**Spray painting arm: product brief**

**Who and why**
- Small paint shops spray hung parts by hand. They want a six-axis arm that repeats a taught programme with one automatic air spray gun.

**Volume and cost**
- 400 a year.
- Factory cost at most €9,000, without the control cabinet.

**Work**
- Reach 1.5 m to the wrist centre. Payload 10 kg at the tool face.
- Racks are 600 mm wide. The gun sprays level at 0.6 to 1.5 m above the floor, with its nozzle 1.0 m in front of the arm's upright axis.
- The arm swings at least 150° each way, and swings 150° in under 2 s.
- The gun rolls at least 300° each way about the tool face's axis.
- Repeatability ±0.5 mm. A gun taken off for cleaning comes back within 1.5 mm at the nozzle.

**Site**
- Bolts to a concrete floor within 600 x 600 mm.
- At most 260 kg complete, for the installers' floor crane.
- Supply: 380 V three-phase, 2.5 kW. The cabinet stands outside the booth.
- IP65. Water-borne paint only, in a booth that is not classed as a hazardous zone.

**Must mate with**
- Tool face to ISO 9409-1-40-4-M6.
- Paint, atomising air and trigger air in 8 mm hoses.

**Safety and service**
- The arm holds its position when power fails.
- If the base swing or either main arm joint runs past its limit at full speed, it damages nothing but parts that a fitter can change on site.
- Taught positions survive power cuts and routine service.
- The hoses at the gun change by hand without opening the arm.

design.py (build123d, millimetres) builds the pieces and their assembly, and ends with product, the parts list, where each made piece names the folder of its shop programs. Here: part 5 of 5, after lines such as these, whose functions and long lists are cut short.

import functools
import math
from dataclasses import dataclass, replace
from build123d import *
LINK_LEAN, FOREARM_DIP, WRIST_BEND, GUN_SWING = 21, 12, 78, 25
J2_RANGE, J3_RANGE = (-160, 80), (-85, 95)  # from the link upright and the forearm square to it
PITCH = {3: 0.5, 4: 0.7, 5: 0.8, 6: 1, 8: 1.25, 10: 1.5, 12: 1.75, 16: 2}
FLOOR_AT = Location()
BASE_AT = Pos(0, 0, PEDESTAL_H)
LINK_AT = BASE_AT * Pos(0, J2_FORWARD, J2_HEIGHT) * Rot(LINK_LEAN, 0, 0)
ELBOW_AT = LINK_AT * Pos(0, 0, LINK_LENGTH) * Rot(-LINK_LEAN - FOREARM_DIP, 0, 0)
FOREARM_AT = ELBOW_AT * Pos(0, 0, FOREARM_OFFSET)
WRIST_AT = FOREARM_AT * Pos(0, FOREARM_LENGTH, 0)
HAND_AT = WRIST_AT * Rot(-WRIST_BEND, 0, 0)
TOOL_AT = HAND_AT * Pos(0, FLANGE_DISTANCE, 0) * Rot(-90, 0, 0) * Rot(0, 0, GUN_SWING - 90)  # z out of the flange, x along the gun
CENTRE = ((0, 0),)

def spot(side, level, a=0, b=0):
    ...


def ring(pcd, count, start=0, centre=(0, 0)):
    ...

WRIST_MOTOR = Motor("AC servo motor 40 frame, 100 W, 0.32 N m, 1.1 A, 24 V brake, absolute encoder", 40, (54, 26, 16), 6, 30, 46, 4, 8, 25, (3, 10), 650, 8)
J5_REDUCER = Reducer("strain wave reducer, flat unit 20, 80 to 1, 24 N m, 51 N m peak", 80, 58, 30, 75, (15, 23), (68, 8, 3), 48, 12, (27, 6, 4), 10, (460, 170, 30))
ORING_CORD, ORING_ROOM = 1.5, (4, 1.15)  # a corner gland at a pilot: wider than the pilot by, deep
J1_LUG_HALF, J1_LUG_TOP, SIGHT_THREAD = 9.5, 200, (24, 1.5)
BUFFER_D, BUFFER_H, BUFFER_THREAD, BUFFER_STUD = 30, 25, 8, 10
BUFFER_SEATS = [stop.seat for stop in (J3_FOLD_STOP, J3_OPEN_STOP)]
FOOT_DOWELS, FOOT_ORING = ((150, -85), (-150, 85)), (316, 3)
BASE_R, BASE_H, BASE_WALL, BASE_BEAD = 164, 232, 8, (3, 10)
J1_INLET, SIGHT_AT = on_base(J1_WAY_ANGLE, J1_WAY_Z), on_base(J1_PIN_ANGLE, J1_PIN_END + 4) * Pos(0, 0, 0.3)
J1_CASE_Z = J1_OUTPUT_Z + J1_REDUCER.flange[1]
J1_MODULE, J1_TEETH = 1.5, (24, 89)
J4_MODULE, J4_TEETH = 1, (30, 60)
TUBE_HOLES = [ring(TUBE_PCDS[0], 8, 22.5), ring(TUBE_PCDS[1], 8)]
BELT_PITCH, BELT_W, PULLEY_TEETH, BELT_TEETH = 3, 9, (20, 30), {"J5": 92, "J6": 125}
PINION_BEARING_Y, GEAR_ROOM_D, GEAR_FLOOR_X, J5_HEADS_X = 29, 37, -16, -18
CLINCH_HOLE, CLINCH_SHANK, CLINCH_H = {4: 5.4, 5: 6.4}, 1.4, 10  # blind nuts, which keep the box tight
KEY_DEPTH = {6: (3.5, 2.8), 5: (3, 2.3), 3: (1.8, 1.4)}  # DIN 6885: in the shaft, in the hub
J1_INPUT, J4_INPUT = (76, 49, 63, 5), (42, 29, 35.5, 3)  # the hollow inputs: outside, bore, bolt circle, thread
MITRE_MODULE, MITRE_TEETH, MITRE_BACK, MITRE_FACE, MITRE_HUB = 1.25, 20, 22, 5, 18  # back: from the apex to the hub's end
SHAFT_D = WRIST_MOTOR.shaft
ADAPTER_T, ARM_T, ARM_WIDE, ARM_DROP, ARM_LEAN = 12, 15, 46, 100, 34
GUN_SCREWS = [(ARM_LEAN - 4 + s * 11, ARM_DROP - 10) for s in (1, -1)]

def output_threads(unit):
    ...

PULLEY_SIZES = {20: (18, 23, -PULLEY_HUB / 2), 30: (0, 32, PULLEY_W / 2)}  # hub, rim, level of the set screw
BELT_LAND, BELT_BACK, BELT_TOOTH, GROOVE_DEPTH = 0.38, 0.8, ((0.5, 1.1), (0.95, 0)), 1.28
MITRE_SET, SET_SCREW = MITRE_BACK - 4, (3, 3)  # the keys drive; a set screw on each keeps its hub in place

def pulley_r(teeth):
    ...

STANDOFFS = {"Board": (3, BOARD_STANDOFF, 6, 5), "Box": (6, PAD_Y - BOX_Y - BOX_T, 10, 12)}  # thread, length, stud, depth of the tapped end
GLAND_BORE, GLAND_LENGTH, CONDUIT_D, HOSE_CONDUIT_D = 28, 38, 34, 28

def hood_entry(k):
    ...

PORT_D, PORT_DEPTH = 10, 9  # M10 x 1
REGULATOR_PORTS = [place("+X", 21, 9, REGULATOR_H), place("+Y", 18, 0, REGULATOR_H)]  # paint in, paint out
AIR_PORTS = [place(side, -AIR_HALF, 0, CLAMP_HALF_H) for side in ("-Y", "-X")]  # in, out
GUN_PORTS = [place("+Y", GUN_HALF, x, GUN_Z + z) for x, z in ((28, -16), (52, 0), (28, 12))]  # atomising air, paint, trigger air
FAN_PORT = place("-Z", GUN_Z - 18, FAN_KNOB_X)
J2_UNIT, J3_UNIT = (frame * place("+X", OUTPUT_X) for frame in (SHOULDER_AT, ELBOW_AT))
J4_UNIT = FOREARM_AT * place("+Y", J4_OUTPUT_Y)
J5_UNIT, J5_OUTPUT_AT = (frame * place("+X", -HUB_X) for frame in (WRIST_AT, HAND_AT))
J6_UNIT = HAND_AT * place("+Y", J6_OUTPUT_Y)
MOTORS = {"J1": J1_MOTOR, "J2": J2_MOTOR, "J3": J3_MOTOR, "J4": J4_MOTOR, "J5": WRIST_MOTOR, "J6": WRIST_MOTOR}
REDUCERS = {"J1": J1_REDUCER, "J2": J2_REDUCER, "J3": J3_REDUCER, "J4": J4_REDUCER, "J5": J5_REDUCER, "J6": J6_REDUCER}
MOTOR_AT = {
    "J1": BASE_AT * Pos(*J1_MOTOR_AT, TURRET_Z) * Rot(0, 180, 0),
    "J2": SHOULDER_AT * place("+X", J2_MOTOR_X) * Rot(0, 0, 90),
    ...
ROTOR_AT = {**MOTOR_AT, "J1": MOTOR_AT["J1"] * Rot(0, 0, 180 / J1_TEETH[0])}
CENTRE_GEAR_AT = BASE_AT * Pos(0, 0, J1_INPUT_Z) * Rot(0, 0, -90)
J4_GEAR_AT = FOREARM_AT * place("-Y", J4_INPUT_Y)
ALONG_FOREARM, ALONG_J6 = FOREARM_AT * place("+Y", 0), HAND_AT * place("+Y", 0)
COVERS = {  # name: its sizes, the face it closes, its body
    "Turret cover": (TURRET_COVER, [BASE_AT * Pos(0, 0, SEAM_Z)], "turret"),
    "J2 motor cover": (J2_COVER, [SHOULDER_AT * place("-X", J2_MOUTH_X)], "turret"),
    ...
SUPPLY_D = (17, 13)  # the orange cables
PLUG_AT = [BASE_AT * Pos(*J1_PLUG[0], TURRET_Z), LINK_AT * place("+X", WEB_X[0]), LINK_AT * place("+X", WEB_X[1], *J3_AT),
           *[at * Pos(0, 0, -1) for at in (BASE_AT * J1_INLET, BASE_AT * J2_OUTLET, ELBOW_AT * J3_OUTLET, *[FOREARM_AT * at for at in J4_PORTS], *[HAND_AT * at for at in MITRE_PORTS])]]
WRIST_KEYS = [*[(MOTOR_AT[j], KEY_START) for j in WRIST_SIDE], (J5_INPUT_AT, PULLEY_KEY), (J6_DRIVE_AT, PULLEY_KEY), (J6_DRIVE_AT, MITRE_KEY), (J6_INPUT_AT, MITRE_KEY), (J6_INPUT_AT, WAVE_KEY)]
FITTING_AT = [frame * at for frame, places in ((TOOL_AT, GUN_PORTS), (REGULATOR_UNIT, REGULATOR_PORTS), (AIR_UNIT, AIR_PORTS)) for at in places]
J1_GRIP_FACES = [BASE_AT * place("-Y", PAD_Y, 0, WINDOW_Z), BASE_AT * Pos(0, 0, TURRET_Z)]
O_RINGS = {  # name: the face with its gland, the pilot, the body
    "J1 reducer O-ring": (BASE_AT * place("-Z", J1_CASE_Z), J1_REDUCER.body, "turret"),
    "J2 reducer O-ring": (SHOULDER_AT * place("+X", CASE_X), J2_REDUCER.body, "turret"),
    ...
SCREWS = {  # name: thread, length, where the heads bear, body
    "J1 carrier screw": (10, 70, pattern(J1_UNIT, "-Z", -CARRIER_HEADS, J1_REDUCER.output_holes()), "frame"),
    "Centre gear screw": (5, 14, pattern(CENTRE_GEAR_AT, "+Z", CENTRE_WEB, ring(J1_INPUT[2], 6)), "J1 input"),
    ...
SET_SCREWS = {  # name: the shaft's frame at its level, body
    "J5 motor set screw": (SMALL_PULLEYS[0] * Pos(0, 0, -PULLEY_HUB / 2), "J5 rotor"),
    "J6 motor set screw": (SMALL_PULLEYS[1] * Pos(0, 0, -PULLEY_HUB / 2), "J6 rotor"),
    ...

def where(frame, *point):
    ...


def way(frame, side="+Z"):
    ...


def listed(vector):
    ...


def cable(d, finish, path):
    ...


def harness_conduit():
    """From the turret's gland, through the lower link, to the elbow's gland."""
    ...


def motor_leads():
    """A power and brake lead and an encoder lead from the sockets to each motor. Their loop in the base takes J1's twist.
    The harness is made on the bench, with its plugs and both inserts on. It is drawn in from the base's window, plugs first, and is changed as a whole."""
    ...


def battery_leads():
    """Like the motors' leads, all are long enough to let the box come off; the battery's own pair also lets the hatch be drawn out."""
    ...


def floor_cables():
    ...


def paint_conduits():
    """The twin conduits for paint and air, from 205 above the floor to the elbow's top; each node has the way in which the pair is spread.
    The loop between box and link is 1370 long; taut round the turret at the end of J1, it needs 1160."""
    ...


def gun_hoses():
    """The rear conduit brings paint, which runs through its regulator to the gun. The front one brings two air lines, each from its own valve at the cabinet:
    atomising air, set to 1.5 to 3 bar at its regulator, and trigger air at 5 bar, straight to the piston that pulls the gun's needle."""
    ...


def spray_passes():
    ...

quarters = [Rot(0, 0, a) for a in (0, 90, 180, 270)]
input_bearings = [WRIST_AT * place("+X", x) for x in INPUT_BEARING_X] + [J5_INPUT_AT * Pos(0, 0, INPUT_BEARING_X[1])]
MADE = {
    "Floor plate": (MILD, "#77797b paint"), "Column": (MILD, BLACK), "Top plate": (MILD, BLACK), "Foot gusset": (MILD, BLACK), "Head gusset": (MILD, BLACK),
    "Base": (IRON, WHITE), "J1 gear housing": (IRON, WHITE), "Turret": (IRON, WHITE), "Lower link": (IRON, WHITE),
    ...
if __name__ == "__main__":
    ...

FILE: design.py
    def thread(d, start, end, male=False, pitch=None):
        return {"male": male, "d": d, "pitch": pitch or PITCH[d], "from": listed(start), "to": listed(end)}

    def tapped(d, points, start, end, axis="Z"):
        return [thread(d, spot(axis, start, *p), spot(axis, end, *p)) for p in points]

    def port_threads(places):
        return [thread(PORT_D, at.position, where(at, 0, 0, -PORT_DEPTH), pitch=1) for at in places]

    def unit(name, material, finish, grams, threads=()):
        return {"bought": name, "material": material, "finish": finish, "grams": round(grams, 1), **({"threads": list(threads)} if threads else {})}

    def motor_pieces(prefix, m):
        end = tapped(m.key[0], CENTRE, m.shaft_length, m.shaft_length - 14) if m is not WRIST_MOTOR else ()
        return {f"{prefix} motor": unit(m.name, "steel", "black paint", 0.56 * m.grams), f"{prefix} brake": unit(m.name, "steel", "dark grey paint", 0.17 * m.grams),
                f"{prefix} encoder": unit(m.name, "PA6", "#b3261e plastic", 0.03 * m.grams), f"{prefix} rotor": unit(m.name, "steel", "bright steel", 0.24 * m.grams, end)}

    def reducer_pieces(joint, r):
        points, d, depth = output_threads(r)
        hollow = {"J1": (J1_INPUT, 12), "J4": (J4_INPUT, 5.5)}.get(joint)
        return {f"{joint} reducer case": unit(r.name, "alloy steel", "grey steel", r.grams[0], tapped(10, r.case_holes(), -r.flange[1], -r.flange[0]) if joint == "J1" else ()),
                f"{joint} reducer output": unit(r.name, "bearing steel", "bright steel", r.grams[1], () if joint == "J1" else tapped(d, points, 0, -depth)),
                f"{joint} reducer input": unit(r.name, "alloy steel", "bright steel", r.grams[2], tapped(hollow[0][3], ring(hollow[0][2], 6), -r.length - 6, hollow[1] - r.length - 6) if hollow else ())}

    def pulley_piece(teeth, grams):
        hub, _, level = PULLEY_SIZES[teeth]
        sold = f"timing pulley HTD 3M, {teeth} teeth, 9 mm belt, bore 8 with keyway, {'with' if hub else 'without'} hub"
        return unit(sold, "aluminium 6061", "aluminium", grams, set_thread(level, hub or 2 * (pulley_r(teeth) - GROOVE_DEPTH)))

    def bearing_pieces(name, sold, grams):
        return {f"{name} bearing {ring_name} ring": unit(sold, "bearing steel", "ground steel", g) for ring_name, g in zip(("outer", "inner"), grams)}

    def set_thread(level, hub):
        return tapped(SET_SCREW[0], [(0, level)], hub / 2, SHAFT_D / 2 + KEY_DEPTH[3][1], "X")

    def standoff_piece(name, material, finish, grams):
        d, length, stud, depth = STANDOFFS[name]
        return unit(f"hexagon standoff M{d} x {length}, male and female", material, finish, grams, [thread(d, (0, 0, 0), (0, 0, -stud), True), *tapped(d, CENTRE, length, length - depth)])

    def clinch_piece(d, grams):
        return unit(f"blind self-clinching nut M{d}", "steel", "zinc steel", grams, tapped(d, CENTRE, -CLINCH_SHANK, CLINCH_H - 1.5))

    def connector_pieces(k, name, rating, grams):
        sold = f"heavy duty connector size {rating}, IP65, bulkhead housing with flange gasket, insert and side entry hood"
        return {f"{name} socket": unit(sold, "aluminium A380", "#aeb2b8 paint", grams[0]),
                f"{name} hood": unit(sold, "aluminium A380", "#7c8085 paint", grams[1], [thread(25, hood_entry(k).position, where(hood_entry(k), 0, 0, -12), pitch=1.5)])}

    GUN, CLAMP = "automatic air spray gun, 1.2 mm nozzle, 7 bar", "twin conduit clamp 2 x 28, PA6"
    BOUGHT = {
        **{name: {"bought": f"ISO4762 M{d}x{length}"} for name, (d, length, _, _) in SCREWS.items()},
        **{name: {"bought": "ISO4026 M{}x{}".format(*SET_SCREW)} for name in SET_SCREWS},
        **{name: {"bought": f"ORING {pilot}x{ORING_CORD}"} for name, (_, pilot, _) in O_RINGS.items()},
        **{k: v for j in ("J1", "J2", "J3", "J4") for k, v in motor_pieces(j, MOTORS[j]).items()}, **motor_pieces("Wrist", WRIST_MOTOR),
        **{k: v for j, r in REDUCERS.items() for k, v in reducer_pieces(j, r).items()},
        # The anchors' lengths in the concrete, which the nuts draw against, are left off
        "Anchor stud": unit("floor anchor stud M16, the part above the floor", "steel", "zinc steel", 85, [thread(16, (0, 0, 0), (0, 0, 55), True)]),
        "Anchor washer": {"bought": "ISO7089 M16"}, "Anchor nut": {"bought": "ISO4032 M16"}, "Foot washer": {"bought": "ISO7089 M12"}, "Foot bolt": {"bought": "ISO4017 M12x30"},
        "Foot O-ring": {"bought": "ORING {}x{}".format(*FOOT_ORING)}, "Foot dowel": {"bought": "ISO2338 10x20"}, "Tube dowel": {"bought": "ISO2338 4x10"}, "J5 dowel": {"bought": "ISO2338 4x10"},
        "Socket nut": clinch_piece(4, 2.6), "Hatch nut": clinch_piece(4, 2.6), "Box clamp nut": clinch_piece(5, 3.2), "Box screw seal": unit("bonded seal M6, 6.7 x 11 x 1, nitrile", "steel", "zinc steel", 0.4),
        "Bond stud": {"bought": "STUD M6x12"}, "Bond nut": {"bought": "ISO4032 M6"}, "Battery stud": {"bought": "STUD M3x8"}, "Battery nut": {"bought": "ISO4032 M3"},
        "Grip sleeve": unit("spacer sleeve 8 x 5.3 x 4.5", "aluminium 6061", "aluminium", 0.4), "Grip washer": unit("large washer 15 x 5.3 x 1.2", "steel", "zinc steel", 1.5),
        "Turret dowel": {"bought": "ISO2338 8x20"}, "Gear case dowel": {"bought": "ISO2338 6x16"}, "Tool dowel": {"bought": "ISO2338 6x10"},
        "Earth tag": unit("ring terminal M6, 4 mm2", "copper", "tin", 2),
        "Board standoff": standoff_piece("Board", "brass", "brass", 1.3), "Box spacer": standoff_piece("Box", "steel", "zinc steel", 74),
        "Encoder battery": unit("lithium thionyl chloride cell ER14505, 3.6 V 2.4 Ah, not rechargeable, in a holder with a fused lead", "ABS", "black plastic", 30),
        "Clamp post": unit("spacer sleeve 12 x 5.3 x 26", "aluminium 6061", "aluminium", 6), "Harness band": unit("two-hole saddle for 34 mm conduit", "stainless steel 304", "stainless steel", 20),
        "Pulley spacer": unit("spacer ring 11 x 8.2 x 1.5", "steel", "bright steel", 0.5),
        "J1 end washer": unit("shaft end washer 24 x 6.6 x 2", "steel", "blackened steel", 6.5), "J4 end washer": unit("shaft end washer 18 x 5.5 x 2", "steel", "blackened steel", 3.6),
        **connector_pieces(0, "Power", "16B, 40 contacts and earth, 500 V 16 A", (220, 250)), **connector_pieces(1, "Encoder", "10B, 42 contacts and earth, 250 V 10 A", (170, 190)),
        "Power coupling": unit("keyed and latched in-line crimp plug and socket, 6 poles at 4.2 mm, 600 V 9 A", "PA6", "white plastic", 6),
        "Encoder coupling": unit("keyed and screened in-line plug and socket M12, 8 poles, 30 V 2 A", "PA6", "black plastic", 22),
        **{f"{name} cable gland": unit(f"cable gland M25 x 1.5 for {d} mm cable", "PA6", "black plastic", 18, [thread(25, (0, 0, 0), (0, 0, -8), True, 1.5)]) for name, d in zip(("Power", "Encoder"), SUPPLY_D)},
        "Conduit gland": unit("conduit fitting M36 x 1.5 for 34 mm corrugated conduit", "PA6", "black plastic", 36, [thread(36, (0, 0, 0), (0, 0, -12), True, 1.5)]),
        "Clamp saddle": unit(CLAMP, "PA6", "black plastic", 14), "Clamp cap": unit(CLAMP, "PA6", "black plastic", 14),
        "J1 lip seal": unit("rotary shaft seal 45 x 62 x 8, type A, FKM", "rubber", "black rubber", 24), "J4 lip seal": unit("rotary shaft seal 28 x 40 x 7, type A, FKM", "rubber", "black rubber", 10),
        "Flange lip seal": unit("rotary shaft seal 50 x 58 x 4, FKM", "rubber", "black rubber", 5), "J6 lip seal": unit("rotary shaft seal 8 x 16 x 5, type A, FKM", "rubber", "black rubber", 1.5),
        "J2 stop sleeve": unit("polyurethane bush 34 x 24 for a 22 mm pin, 92 Shore A", "rubber", "#d9d6c6 plastic", 15),
        "Sight glass": unit("screw-in sight glass M24 x 1.5, clear polycarbonate", "PC", "clear", 6, [thread(SIGHT_THREAD[0], (0, 0, 0), (0, 0, -BASE_WALL), True, SIGHT_THREAD[1])]),
        "Stop buffer": unit("polyurethane stop buffer 30 x 25, 92 Shore A, on a steel plate with an M8 stud", "steel", "#d9d6c6 plastic", 36, [thread(BUFFER_THREAD, (0, 0, 0), (0, 0, -BUFFER_STUD), True)]),
        "Grease plug": unit("taper thread grease plug M10 x 1, DIN 906, steel", "steel", "zinc steel", 4, [thread(10, (0, 0, 0), (0, 0, -8), True, 1)]),
        "Motor key": unit("parallel key DIN6885 A 6 x 6 x 25", "steel C45", "bright steel", 6.7), "J4 motor key": unit("parallel key DIN6885 A 5 x 5 x 20", "steel C45", "bright steel", 3.7),
        "Wrist key": unit("parallel key DIN6885 A 3 x 3 x 10", "steel C45", "bright steel", 0.7),
        "Motor pulley": pulley_piece(PULLEY_TEETH[0], 9), "Driven pulley": pulley_piece(PULLEY_TEETH[1], 19),
        **{f"{j} belt": {**unit(f"timing belt round-tooth 3 mm, 9 wide, endless, {n * BELT_PITCH} long, {n} teeth", "rubber", "black rubber", 0.06 * n), "flexible": True} for j, n in BELT_TEETH.items()},
        "Mitre gear": unit("mitre gear, module 1.25, 20 teeth, bore 8 with keyway, case-hardened", "steel", "blackened steel", 23, set_thread(MITRE_SET, MITRE_HUB)),
        **bearing_pieces("Pivot", "thin section bearing 30 x 42 x 7, radial, sealed", (17, 9)), **bearing_pieces("Centre", "thin section bearing 80 x 100 x 10, radial, 15 kN", (100, 50)),
        **bearing_pieces("Input", "sealed ball bearing 698-2RS, 8 x 19 x 6", (5, 2.3)), **bearing_pieces("Tip", "sealed ball bearing 688-2RS, 8 x 16 x 5", (2.6, 1.3)),
        **{f"Pinion bearing {ring_name} ring": {"bought": "BEARING 6002"} for ring_name in ("outer", "inner")},
        "Paint regulator": unit("paint pressure regulator, 0.5 to 7 bar", "stainless steel 304", "#17606e paint", 320, port_threads(REGULATOR_PORTS)),
        "Air regulator": unit("miniature air pressure regulator, 0.5 to 4 bar, ports M10 x 1, 500 l/min", "aluminium", "#26262b paint", 70, port_threads(AIR_PORTS)),
        "Spray gun": unit(GUN, "aluminium", "#141416 paint", 720, [*tapped(6, GUN_SCREWS, ARM_T / 2, ARM_T / 2 + 11, "Y"), *port_threads([*GUN_PORTS, FAN_PORT])]),
        "Fan knob": unit("fan air valve M10 x 1 with knob, for the spray gun", "aluminium", "#3b55c8 paint", 12, [thread(PORT_D, (0, 0, 0), (0, 0, -7), True, 1)]),
        "Hose fitting": unit("push-in fitting M10 x 1, 8 mm tube, straight, 10 bar", "stainless steel 304", "#3b55c8 plastic", 12, [thread(PORT_D, (0, 0, 0), (0, 0, -7), True, 1)]),
    }

    def copies(name, numbers=None):
        return [f"{name}-{n}" for n in numbers or range(1, len(SCREWS[name][2]) + 1)]

    def named(*names):
        """Copies by name; a name without a number is the piece's only copy."""
        return [n if n.startswith("@") or n.rpartition("-")[2].isdigit() else f"{n}-1" for n in names]

    def stator(prefix, n=1):
        return [f"{prefix} {part}-{n}" for part in ("motor", "brake", "encoder")]

    def body(name, *names):
        small = [c for s, spec in SCREWS.items() if spec[3] == name for c in copies(s)] + [f"{s}-1" for table in (SET_SCREWS, O_RINGS) for s, spec in table.items() if spec[-1] == name]
        covers = [f"{s}{part}-{k + 1}" for s, (_, faces, on_body) in COVERS.items() if on_body == name for part in ("", " gasket") for k in range(len(faces))]
        return {name: named(*names) + small + covers}

    def hinge(name, on_body, moves, frame, side="+Z", span=None):
        return {"name": name, "type": "hinge", "on": on_body, "moves": moves, "at": listed(frame.position), "axis": listed(way(frame, side)), **({"range": span} if span else {})}

    def geared(follows, drive, ratio, *between, **more):
        return {"follows": follows, "drive": drive, **({"ratio": ratio} if ratio else {}), "between": named(*between), **more}

    def put(names, frame, side, travel):
        return {"put": named(names) if isinstance(names, str) else named(*names), "from": listed(way(frame, side)), "travel": travel}

    def drive_in(name, numbers=None, clear=45):
        """Screws that go in the same way."""
        if name in SET_SCREWS:
            return put(name, SET_SCREWS[name][0], "+X", 15)
        return put(copies(name, numbers), SCREWS[name][2][(numbers or [1])[0] - 1], "+Z", SCREWS[name][1] + clear)

    def plug(n):
        return put(f"Grease plug-{n}", PLUG_AT[n - 1], "+Z", 60 if n in (2, 3) else 30)

    def key(n):
        return put(f"Wrist key-{n}", WRIST_KEYS[n - 1][0], "+X", 20)

    def lay(name):
        return put(name, O_RINGS[name][0], "+Z", 130 if name[:2] in ("J1", "J2", "J3") else 30)

    def group(name, first, *steps):
        return {"group": name, "steps": [{"put": named(first) if isinstance(first, str) else named(*first)}, *steps]}

    def close(name, n=1):
        cover, faces, _ = COVERS[name]
        count = len(cover.screws)
        return [put(f"{name} gasket-{n}", faces[n - 1], "+Z", cover.height + 20), put(f"{name}-{n}", faces[n - 1], "+Z", cover.height + 20), drive_in(f"{name} screw", range(count * (n - 1) + 1, count * n + 1), cover.height + 20)]

    def grip(n, name):
        face, pair = J1_GRIP_FACES[n - 1], (2 * n - 1, 2 * n)
        return [put(f"J1 cable grip-{n}", face, "+Z", 30), *[put(copies(f"Grip {part}", pair), face, "+Z", 30) for part in ("sleeve", "washer")], drive_in(f"{name} grip screw")]

    def reducer(joint, *parts):
        return [f"{joint} reducer {part}" for part in parts or ("case", "output", "input")]

    def bearing(name, n=1):
        return [f"{name} bearing {ring_name} ring-{n}" for ring_name in ("outer", "inner")]

    def keyed_motor(joint, its_key, *rest):
        return group(f"{joint} motor", [*stator(joint), f"{joint} rotor"], put(its_key, ROTOR_AT[joint], "+X", 10), *rest)

    def wrist_motor(joint, n):
        at = MOTOR_AT[joint]
        return group(f"{joint} motor", [*stator("Wrist", n), f"Wrist rotor-{n}"], put(f"Motor plate-{n}", at, "+Z", 30), drive_in(f"{joint} motor screw"), key(n), put(f"Motor pulley-{n}", at, "+Z", 30), drive_in(f"{joint} motor set screw"))

    FOUR, SIX, EIGHT = range(1, 5), range(1, 7), range(1, 9)
    COUPLINGS = [*copies("Power coupling", (1, 2)), *copies("Encoder coupling", (1, 2))]
    J3_POSE = -LINK_LEAN - FOREARM_DIP
    product = {
        "name": "Six-axis spray painting arm",
        "yearly": 400,
        "pieces": {**{name: {"folder": name.lower().replace(" ", "_"), "material": material, "finish": finish} for name, (material, finish) in MADE.items()}, **BOUGHT},
        "bodies": {
            **body("frame", "Base"),
            **body("turret", "Turret", "J1 gear housing", "J1 reducer case", "J1 lip seal", *stator("J1"), *stator("J2"), "J2 reducer case", "Turret dowel-1", "Turret dowel-2", "J1 stop pin", *copies("Grease plug", (1, 5)), "Conduit gland-1",
                   "Centre bearing inner ring", "J1 cable grip-2", *copies("Grip sleeve", (3, 4)), *copies("Grip washer", (3, 4))),
            **body("lower link", "Lower link", "J2 reducer output", "J3 reducer output", "J2 stop pin", "J2 stop sleeve", *copies("Stop buffer", (1, 2)), *copies("Grease plug", (2, 3)), "Harness band",
                   *copies("Clamp post", FOUR), *copies("Clamp saddle", (3, 4)), *copies("Clamp cap", (3, 4))),
            **body("elbow", "Elbow housing", "J3 reducer case", *stator("J3"), "J4 gear case", "Gear case dowel-1", "Gear case dowel-2", "Cable liner", "J4 reducer case", *stator("J4"), *copies("Grease plug", (6, 7, 8)),
                   "Conduit gland-2", "J4 cable grip", *COUPLINGS, "Valve plate", "Paint regulator", "Air regulator", "Clamp saddle-5", "Clamp cap-5", *copies("Hose fitting", range(4, 8))),
            **body("forearm", "Forearm tube", "Wrist cable grip", "Forearm hub", "J4 reducer output", "Wrist housing", "Motor plate-1", "Motor plate-2", *stator("Wrist", 1), *stator("Wrist", 2), "J5 belt", "J6 belt", "J5 reducer case", "J6 input housing",
                   "J5 input housing", "Coil sleeve", "Pivot bearing inner ring", *copies("Input bearing outer ring", (1, 2, 3)), "J4 lip seal", "J6 lip seal", *copies("Tube dowel", (1, 2))),
            **body("wrist", "Wrist body", "J5 reducer output", *copies("J5 dowel", (1, 2)), "Pivot bearing outer ring", "Tip bearing outer ring", *copies("Pinion bearing outer ring", (1, 2)), "J6 bearing sleeve",
                   "J6 reducer case", "Wrist cap", "Flange lip seal", *copies("Grease plug", (9, 10))),
            **body("flange", "Tool flange", "J6 reducer output", "Tool dowel", "Gun adapter", "Gun arm", "Spray gun", "Fan knob", *copies("Hose fitting", (1, 2, 3))),
            **body("J1 input", "J1 reducer input", "J1 centre gear", "Centre bearing outer ring"),
            **body("J1 rotor", "J1 rotor", "Motor key-1", "J1 pinion", "J1 end washer"),
            **body("J2 rotor", "J2 rotor", "Motor key-2", "J2 reducer input"),
            **body("J3 rotor", "J3 rotor", "Motor key-3", "J3 reducer input"),
            **body("J4 input", "J4 reducer input", "J4 gear"),
            **body("J4 rotor", "J4 rotor", "J4 motor key", "J4 pinion", "J4 end washer"),
            **body("J5 input", "J5 reducer input", "Driven pulley-1", "Wrist key-3", "Pulley spacer-1", "Input bearing inner ring-3", "Tip bearing inner ring"),
            **body("J5 rotor", "Wrist rotor-1", "Motor pulley-1", "Wrist key-1"),
            **body("J6 input", "J6 reducer input", "J6 pinion shaft", "Mitre gear-2", *copies("Pinion bearing inner ring", (1, 2)), *copies("Wrist key", (6, 7))),
            **body("J6 drive", "J6 input shaft", "Mitre gear-1", "Driven pulley-2", "Pulley spacer-2", *copies("Input bearing inner ring", (1, 2)), *copies("Wrist key", (4, 5))),
            **body("J6 rotor", "Wrist rotor-2", "Motor pulley-2", "Wrist key-2"),
        },
        "joins": [named(a, b) + [how] for a, b, how in (
            # MIG fillet welds
            ("Column", "Floor plate", "weld"), ("Column", "Top plate", "weld"),
            *[(f"{gusset}-{n}", other, "weld") for gusset, on_plate in (("Foot gusset", "Floor plate"), ("Head gusset", "Top plate")) for n in FOUR for other in ("Column", on_plate)],
            ("Cable liner", "J4 gear case", "press"), ("J4 cable grip", "Cable liner", "press"), ("Wrist cable grip", "Wrist housing", "press"), ("J1 lip seal", "J1 gear housing", "press"), ("Flange lip seal", "Wrist cap", "press"),
            ("J4 lip seal", "Forearm hub", "press"), ("J6 lip seal", "J6 input housing", "press"), ("J2 stop sleeve", "J2 stop pin", "press"),
            ("Centre bearing outer ring", "J1 centre gear", "press"), *[(f"Pinion bearing inner ring-{n}", "J6 pinion shaft", "press") for n in (1, 2)],
            # self-clinching
            *[(nut, "Connector box", "press") for nut in (*copies("Socket nut", EIGHT), *copies("Hatch nut", SIX), *copies("Box clamp nut", FOUR), "Bond stud")], *[(f"Battery stud-{n}", "Battery hatch", "press") for n in (1, 2)],
            # The dowels are m6, pressed into H7 in one piece, and shut in at both ends. The lip seals and the self-clinching shanks are drawn at their holes' sizes
            *[(f"Turret dowel-{n}", "J1 gear housing", "press") for n in (1, 2)], *[(f"Gear case dowel-{n}", "Elbow housing", "press") for n in (1, 2)], ("Tool dowel", "Tool flange", "press"),
            *[(f"{dowel}-{n}", seat, "press") for dowel, seat in (("Foot dowel", "Top plate"), ("J5 dowel", "J5 reducer output")) for n in (1, 2)], ("Tube dowel-1", "Forearm hub", "press"), ("Tube dowel-2", "Wrist housing", "press"),
            # anaerobic retaining compound
            ("Cable tube", "Base", "glue"), ("Pivot bearing outer ring", "Wrist body", "glue"), ("Tip bearing outer ring", "Wrist body", "glue"), ("J6 bearing sleeve", "Wrist body", "glue"),
            ("Centre bearing inner ring", "J1 gear housing", "glue"), *[(f"Input bearing inner ring-{n}", "J6 input shaft", "glue") for n in (1, 2)],
            *[(f"Input bearing outer ring-{n}", f"{j} input housing", "glue") for n, j in ((1, "J6"), (2, "J6"), (3, "J5"))])],
        # The ranges are the controller's limits. Stops stand 1.5 to 3 degrees past both ends of J1, J2 and J3.
        "joints": [
            hinge("J1", "frame", "turret", BASE_AT * Pos(0, 0, J1_CASE_Z), span=[-170, 170]),
            hinge("J2", "turret", "lower link", J2_UNIT, span=[limit - LINK_LEAN for limit in J2_RANGE]),
            hinge("J3", "lower link", "elbow", J3_UNIT, span=[limit - J3_POSE for limit in J3_RANGE]),
            hinge("J4", "elbow", "forearm", J4_UNIT, span=[-360, 360]),
            hinge("J5", "forearm", "wrist", WRIST_AT, "+X", [WRIST_BEND - 120, WRIST_BEND + 120]),
            hinge("J6", "wrist", "flange", J6_UNIT, span=[-360, 360]),
            hinge("J1 input", "turret", "J1 input", CENTRE_GEAR_AT), hinge("J1 rotor", "turret", "J1 rotor", MOTOR_AT["J1"], "-Z"),
            hinge("J2 rotor", "turret", "J2 rotor", MOTOR_AT["J2"]), hinge("J3 rotor", "elbow", "J3 rotor", MOTOR_AT["J3"]),
            hinge("J4 input", "elbow", "J4 input", J4_GEAR_AT, "-Z"), hinge("J4 rotor", "elbow", "J4 rotor", MOTOR_AT["J4"]),
            hinge("J5 input", "forearm", "J5 input", J5_UNIT * Pos(0, 0, -J5_REDUCER.length)), hinge("J5 rotor", "forearm", "J5 rotor", MOTOR_AT["J5"], "-Z"),
            hinge("J6 input", "wrist", "J6 input", ALONG_J6 * Pos(0, 0, PINION_BEARING_Y)), hinge("J6 rotor", "forearm", "J6 rotor", MOTOR_AT["J6"]),
            hinge("J6 drive", "wrist", "J6 drive", input_bearings[0]),
        ],
        "couples": [
            *[geared(f"{j} {'rotor' if j in ('J2', 'J3') else 'input'}", j, s * REDUCERS[j].ratio, *reducer(j, "input", "output"), unit=True) for j, s in zip(REDUCERS, (-1, 1, -1, -1, -1, -1))],
            geared("J1 rotor", "J1 input", -J1_TEETH[1] / J1_TEETH[0], "J1 pinion", "J1 centre gear"),
            geared("J4 rotor", "J4 input", -J4_TEETH[1] / J4_TEETH[0], "J4 pinion", "J4 gear"),
            geared("J5 rotor", "J5 input", None, "Motor pulley-1", "Driven pulley-1", belt="J5 belt-1"),
            geared("J6 drive", "J6 input", -1, "Mitre gear-1", "Mitre gear-2"),
            geared("J6 rotor", "J6 drive", None, "Motor pulley-2", "Driven pulley-2", belt="J6 belt-1"),
        ],
        # Rated: the motor's torque x ratio x efficiency, or the reducer's rating where that is less.
        "drives": [
            {"joint": "J1", "by": named("J1 motor", "J1 rotor"), "rated": 300, "peak": 900, "speed": 148, "brake": True},
            {"joint": "J2", "by": named("J2 motor", "J2 rotor"), "rated": 550, "peak": 1500, "speed": 148, "brake": True},
            {"joint": "J3", "by": named("J3 motor", "J3 rotor"), "rated": 200, "peak": 600, "speed": 173, "brake": True},
            {"joint": "J4", "by": named("J4 motor", "J4 rotor"), "rated": 39, "peak": 98, "speed": 168, "brake": True},
            {"joint": "J5", "by": named("Wrist motor-1", "Wrist rotor-1"), "rated": 24, "peak": 51, "speed": 270, "brake": True},
            {"joint": "J6", "by": named("Wrist motor-2", "Wrist rotor-2"), "rated": 16, "peak": 34, "speed": 337, "brake": True, "with": "J5"},
        ],
        "tools": [{"on": "Tool flange-1", "at": listed(TOOL_AT.position), "payload_kg": 10}],
        # The cabinet (2.5 kW at 380 V three-phase; breaker, transformer, six drives, brake relays, two-channel stop circuit that cuts the drives and drops the brakes) stands outside the booth.
        # Motor rails, 220 V three-phase from drives 1 to 6, by the thick orange cable and the larger socket (33 of its 40 contacts of 16 A, two to a phase for J2); rated / peak current and lead:
        #   J1 4.5 / 13.5 A and J2 7 / 19 A, 4 x 1.5 mm2 in 10.5 mm; J3 3.5 / 10.5 A, 4 x 0.75 mm2 in 8.5 mm; J4 1.5 / 4.5 A, J5 and J6 1.1 / 3.3 A, 4 x 0.5 mm2 in 7 mm.
        #   The power leads of J5 and J6 part in the elbow at six-pole couplings of 600 V 9 A: three phases, earth and the brake pair.
        # Brake rail, 24 V 3 A from the cabinet's supply: one relay output and one pair in each motor's power lead (0.8, 0.8, 0.45, 0.35, 0.3, 0.3 A).
        # Encoder rail, 5 V 0.15 A from each drive, with its data pair, by the thin orange cable and the smaller socket: one 5 mm lead to each encoder. Those of J5 and J6 part in the elbow at M12 couplings of 30 V 2 A.
        # Backup rail, 3.6 V 0.6 mA from the battery through the board's fuse and diode: six pairs to the encoder socket, and on in the encoder leads.
        # The gun's two air valves (3/2, 24 V 0.13 A each) stand at the cabinet, on its I/O board. Atomising air opens 0.1 s before the trigger and shuts 0.1 s after it.
        # Earth: the yellow wire to a bare spot on the foot, and a wire from the base to a stud in the connector box; each motor's earth core bonds the link that carries it.
        # The arm has no purge and no Ex rating. It is for water-borne paint, in a booth that is not classed as a hazardous zone.
        # The paint and air hoses inside the twin conduits, and the orange cables inside the floor sleeve, are drawn only where they come out
        "cables": [*floor_cables(), cable(CONDUIT_D, "black plastic", harness_conduit()), *paint_conduits(), *gun_hoses(), *motor_leads(), *battery_leads()],
        # The faces of turret and gear housing, elbow and gear case, hub and J4 unit, and J6 unit, body and cap take a film of liquid gasket, which has no piece
        "order": [
            {"put": ["Floor plate-1"]}, put("Column", FLOOR_AT, "+Z", 40), put(copies("Foot gusset", FOUR), FLOOR_AT, "+Z", 400), put("Top plate", FLOOR_AT, "+Z", 40),
            *[put(f"Head gusset-{n}", q, "+X", 120) for n, q in zip(FOUR, quarters)],
            *[put(copies(name, FOUR), FLOOR_AT, "+Z", 70) for name in ("Anchor stud", "Anchor washer", "Anchor nut")],
            put([*copies("Foot dowel", (1, 2)), "Foot O-ring"], BASE_AT, "+Z", 25), put("Base", BASE_AT, "+Z", 40), put(copies("Foot washer", EIGHT), BASE_AT, "+Z", 20), put(copies("Foot bolt", EIGHT), BASE_AT, "+Z", 50),
            put("Earth tag-1", BASE_AT, "+Z", 20), drive_in("Earth screw"), plug(4), put("Sight glass", BASE_AT * SIGHT_AT, "+Z", 20),
            put("Cable tube", BASE_AT, "+Z", 140), lay("J1 carrier O-ring"), lay("J1 grease way O-ring"), put(reducer("J1"), BASE_AT, "+Z", 140), drive_in("J1 carrier screw"),

            group("centre gear", "J1 centre gear", put(bearing("Centre"), BASE_AT, "+Z", 20)), put("@centre gear", BASE_AT, "+Z", 70), drive_in("Centre gear screw"),
            group("gear housing", "J1 gear housing", lay("J1 reducer O-ring"), put(["J1 lip seal", "Turret dowel-1", "Turret dowel-2"], BASE_AT, "+Z", 30), plug(1), lay("J1 motor O-ring")),
            put("@gear housing", BASE_AT, "+Z", 110), drive_in("J1 case screw"), *grip(2, "Turret"),
            keyed_motor("J1", "Motor key-1", put("J1 pinion", MOTOR_AT["J1"], "+Z", 40), put("J1 end washer", MOTOR_AT["J1"], "+Z", 10), drive_in("J1 pinion screw")),
            put("@J1 motor", BASE_AT, "+Z", 60), drive_in("J1 motor screw"),
            put("Turret", BASE_AT, "+Z", 180), drive_in("Turret screw"), put("J1 stop pin", BASE_AT, "+Z", 90), drive_in("J1 stop screw"), put("Conduit gland-1", BASE_AT, "+X", 40), plug(5),
            lay("J2 reducer O-ring"), put(reducer("J2", "case", "output"), BASE_AT, "+X", 60), drive_in("J2 case screw"),
            group("link", "Lower link", lay("J2 output O-ring"), lay("J3 output O-ring"), *[put(f"Stop buffer-{n}", LINK_AT * at, "+Z", 20) for n, at in enumerate(BUFFER_SEATS, 1)],
                  put("J2 stop pin", BASE_AT, "-X", 50), drive_in("J2 stop screw"), put("J2 stop sleeve", BASE_AT, "-X", 30)),
            put("@link", BASE_AT, "+X", 110), drive_in("J2 output screw"),
            keyed_motor("J2", "Motor key-2", put("J2 reducer input", MOTOR_AT["J2"], "+Z", 40), drive_in("J2 draw screw")),
            lay("J2 motor O-ring"), put("@J2 motor", BASE_AT, "-X", 200), drive_in("J2 motor screw"),
            group("elbow", "Elbow housing", lay("J3 reducer O-ring"), put(reducer("J3", "case", "output"), BASE_AT, "+X", 50), drive_in("J3 case screw"), put("Conduit gland-2", BASE_AT, "+X", 40), plug(6),
                  put(copies("Gear case dowel", (1, 2)), FOREARM_AT, "+Y", 20)),
            put("@elbow", BASE_AT, "-X", 100), drive_in("J3 output screw"), plug(2), plug(3), put("Harness band", BASE_AT, "+X", 60), drive_in("Band screw"),
            keyed_motor("J3", "Motor key-3", put("J3 reducer input", MOTOR_AT["J3"], "+Z", 40), drive_in("J3 draw screw")),
            lay("J3 motor O-ring"), put("@J3 motor", BASE_AT, "-X", 190), drive_in("J3 motor screw"),
            group("J4 reducer", reducer("J4"), put("J4 gear", FOREARM_AT, "-Y", 20), drive_in("J4 gear screw")),
            keyed_motor("J4", "J4 motor key", put("J4 pinion", MOTOR_AT["J4"], "+Z", 40), put("J4 end washer", MOTOR_AT["J4"], "+Z", 10), drive_in("J4 pinion screw")),
            group("J4 drive", "J4 gear case", put("Cable liner", FOREARM_AT, "-Y", 120), plug(7), plug(8), lay("J4 reducer O-ring"), put("@J4 reducer", FOREARM_AT, "+Y", 100), drive_in("J4 case screw"),
                  lay("J4 motor O-ring"), put("@J4 motor", FOREARM_AT, "-Y", 50), drive_in("J4 motor screw")),
            put("@J4 drive", FOREARM_AT, "+Y", 130), drive_in("Gear case screw"),
            put("Forearm hub", FOREARM_AT, "+Y", 50), drive_in("Hub screw"), put(["J4 lip seal", "Hub O-ring", "Tube dowel-1"], FOREARM_AT, "+Y", 20),
            group("J6 shaft", "J6 input shaft", key(5), put("Mitre gear-1", HAND_AT, "-X", 20), drive_in("Drive mitre set screw")),
            group("J6 drive", "J6 input housing", put(bearing("Input", 1), HAND_AT, "-X", 20), put("@J6 shaft", HAND_AT, "-X", 65), put("J6 lip seal", HAND_AT, "+X", 35),
                  put(bearing("Input", 2), HAND_AT, "+X", 40), put("Pulley spacer-2", HAND_AT, "+X", 30), key(4), put("Driven pulley-2", HAND_AT, "+X", 30), drive_in("J6 pulley set screw")),
            group("J6 pinion", "J6 pinion shaft", *[put(bearing("Pinion", n), HAND_AT, "+Y", 50) for n in (1, 2)], key(6), key(7), put("Mitre gear-2", HAND_AT, "-Y", 20), drive_in("Driven mitre set screw")),
            group("J5 reducer", reducer("J5"), put(copies("J5 dowel", (1, 2)), HAND_AT, "+X", 15)), group("J5 housing", "J5 input housing", put(bearing("Input", 3), HAND_AT, "+X", 25), lay("J5 housing O-ring")),
            group("wrist body", "Wrist body", plug(9), plug(10), put(bearing("Tip"), HAND_AT, "-X", 20), lay("J5 output O-ring")), group("tube", "Forearm tube", put("Coil sleeve", FOREARM_AT, "-Y", 290)),
            # The wrist's leads are plugged into their motors on the bench, and led out through the housing's rear as the motors go in.
            wrist_motor("J5", 1), wrist_motor("J6", 2),
            group("forearm", "Wrist housing", lay("J5 fork O-ring"), lay("J6 fork O-ring"), put("@wrist body", HAND_AT, "+Y", 110),
                  put("@J5 reducer", WRIST_AT, "-X", 40), put("@J5 housing", WRIST_AT, "-X", 35), drive_in("J5 case screw"), drive_in("J5 output screw"),
                  put(bearing("Pivot"), HAND_AT, "+X", 40), put("@J6 drive", WRIST_AT, "+X", 50), drive_in("Input housing screw"),
                  put("@J6 pinion", HAND_AT, "+Y", 70), put("J6 bearing sleeve", HAND_AT, "+Y", 35), put(reducer("J6"), HAND_AT, "+Y", 35), drive_in("J6 input screw"),
                  put("Wrist cap", HAND_AT, "+Y", 25), drive_in("J6 case screw"), put("Flange lip seal", HAND_AT, "+Y", 10), put("Tool flange", HAND_AT, "+Y", 15), drive_in("Tool flange screw"),
                  put("Pulley spacer-1", WRIST_AT, "-X", 30), key(3), put("Driven pulley-1", WRIST_AT, "-X", 30), drive_in("J5 pulley set screw"),
                  put("@J5 motor", WRIST_AT, "-X", 110), put("@J6 motor", WRIST_AT, "+X", 110),
                  # The endless belts are slipped over the pulleys with the motors slid forward, and tensioned at the slots
                  {"put": named("J5 belt", "J6 belt"), "in_place": "wound"}, drive_in("J5 plate screw"), drive_in("J6 plate screw"), put(["Wrist cable grip", "Tube dowel-2"], WRIST_AT, "-Y", 20), lay("Wrist O-ring"),
                  put("@tube", FOREARM_AT, "-Y", 30), drive_in("Tube front screw", clear=280)),
            # The coiled leads' ends go through the liner one by one as the forearm is offered up; then they are gripped and coupled from the elbow's rear.
            put("@forearm", FOREARM_AT, "+Y", 30),
            *[{"put": [screw], "path": [listed(way(ALONG_FOREARM) * 60), listed(where(ALONG_FOREARM, *at) - FOREARM_AT.position)]} for screw, at in zip(copies("Tube rear screw"), TUBE_HOLES[0])],
            put("J4 cable grip", FOREARM_AT, "-Y", 220), put(COUPLINGS, FOREARM_AT, "-Y", 160),
            *grip(1, "Base"), put([*copies("Board standoff", FOUR), "Earth tag-2"], BASE_AT, "-Y", 40), drive_in("Bond screw"), put("Battery board", BASE_AT, "-Y", 30), drive_in("Board screw"),
            group("connector box", "Connector box", put(copies("Socket nut", EIGHT), BASE_AT, "+Y", 15), put(copies("Hatch nut", SIX), BASE_AT, "+X", 15), put(copies("Box clamp nut", FOUR), BASE_AT, "-X", 15),
                  put("Bond stud", BASE_AT, "+X", 20), put("Earth tag-3", BASE_AT, "-X", 15), put("Bond nut", BASE_AT, "-X", 15), put(["Power socket", "Encoder socket"], BASE_AT, "-Y", 30), drive_in("Socket screw"),
                  put(copies("Clamp saddle", (1, 2)), BASE_AT, "+X", 20), put(copies("Clamp cap", (1, 2)), BASE_AT, "+X", 20), drive_in("Box clamp screw")),
            put("Box gasket", BASE_AT, "-Y", 40), put(copies("Box spacer", FOUR), BASE_AT, "-Y", 40), put("@connector box", BASE_AT, "-Y", 125), put(copies("Box screw seal", FOUR), BASE_AT, "-Y", 20), drive_in("Box screw"),
            group("hatch", "Battery hatch", put(copies("Battery stud", (1, 2)), BASE_AT, "-X", 15), put("Encoder battery", BASE_AT, "+X", 15), put(copies("Battery nut", (1, 2)), BASE_AT, "+X", 25)),
            put("Hatch gasket", BASE_AT, "-X", 30), put("@hatch", BASE_AT, "-X", 40), drive_in("Hatch screw"),
            put(["Power hood", "Encoder hood"], BASE_AT, "-Y", 30), put(["Power cable gland", "Encoder cable gland"], BASE_AT, "-Z", 20),
            *close("Turret cover"), *close("J2 motor cover"), *close("J3 motor cover"), *close("Elbow cover"), *close("Wrist cover", 1), *close("Wrist cover", 2),
            put(copies("Clamp post", FOUR), BASE_AT, "+X", 30), put(copies("Clamp saddle", (3, 4)), BASE_AT, "+X", 20), put(copies("Clamp cap", (3, 4)), BASE_AT, "+X", 20), drive_in("Link clamp screw"),
            put("Valve plate", ELBOW_AT, "+Z", 20), drive_in("Valve plate screw"), put(["Paint regulator", "Air regulator"], ELBOW_AT, "+Z", 20), drive_in("Regulator screw"), drive_in("Air regulator screw"),
            *[put(f"Hose fitting-{n}", FITTING_AT[n - 1], "+Z", 12) for n in range(4, 8)], put("Clamp saddle-5", ELBOW_AT, "+Z", 45), put("Clamp cap-5", ELBOW_AT, "+Z", 30), drive_in("Elbow clamp screw"),
            group("gun bracket", "Gun arm", put("Gun adapter", TOOL_AT, "-Z", 10), drive_in("Gun arm screw")),
            put("Tool dowel", TOOL_AT, "+Z", 15), put("@gun bracket", TOOL_AT, "+Z", 20), drive_in("Adapter screw"),
            put("Spray gun", TOOL_AT, "+Y", 60), drive_in("Gun screw"), put("Fan knob", TOOL_AT, "-Z", 20), put(copies("Hose fitting", (1, 2, 3)), TOOL_AT, "+Y", 20),
        ],
        "show": [
            *spray_passes(),
            {"move": {"J1": 0, "J2": -8, "J3": 10, "J4": 60, "J5": 130, "J6": 90}, "seconds": 1},
            {"move": {"J2": 0, "J3": 0, "J4": 0, "J5": 0, "J6": 0}, "seconds": 1},
        ],
        "stands": False,
        "mounted": ["Floor plate-1", *copies("Anchor stud", FOUR)],
        "spec": {"grams": 229000, "volts": 380, "watts": 2500, "ip": 65, "loads": [{"on": "Tool flange-1", "newtons": 100, "way": [0, 0, -1]}]},
    }
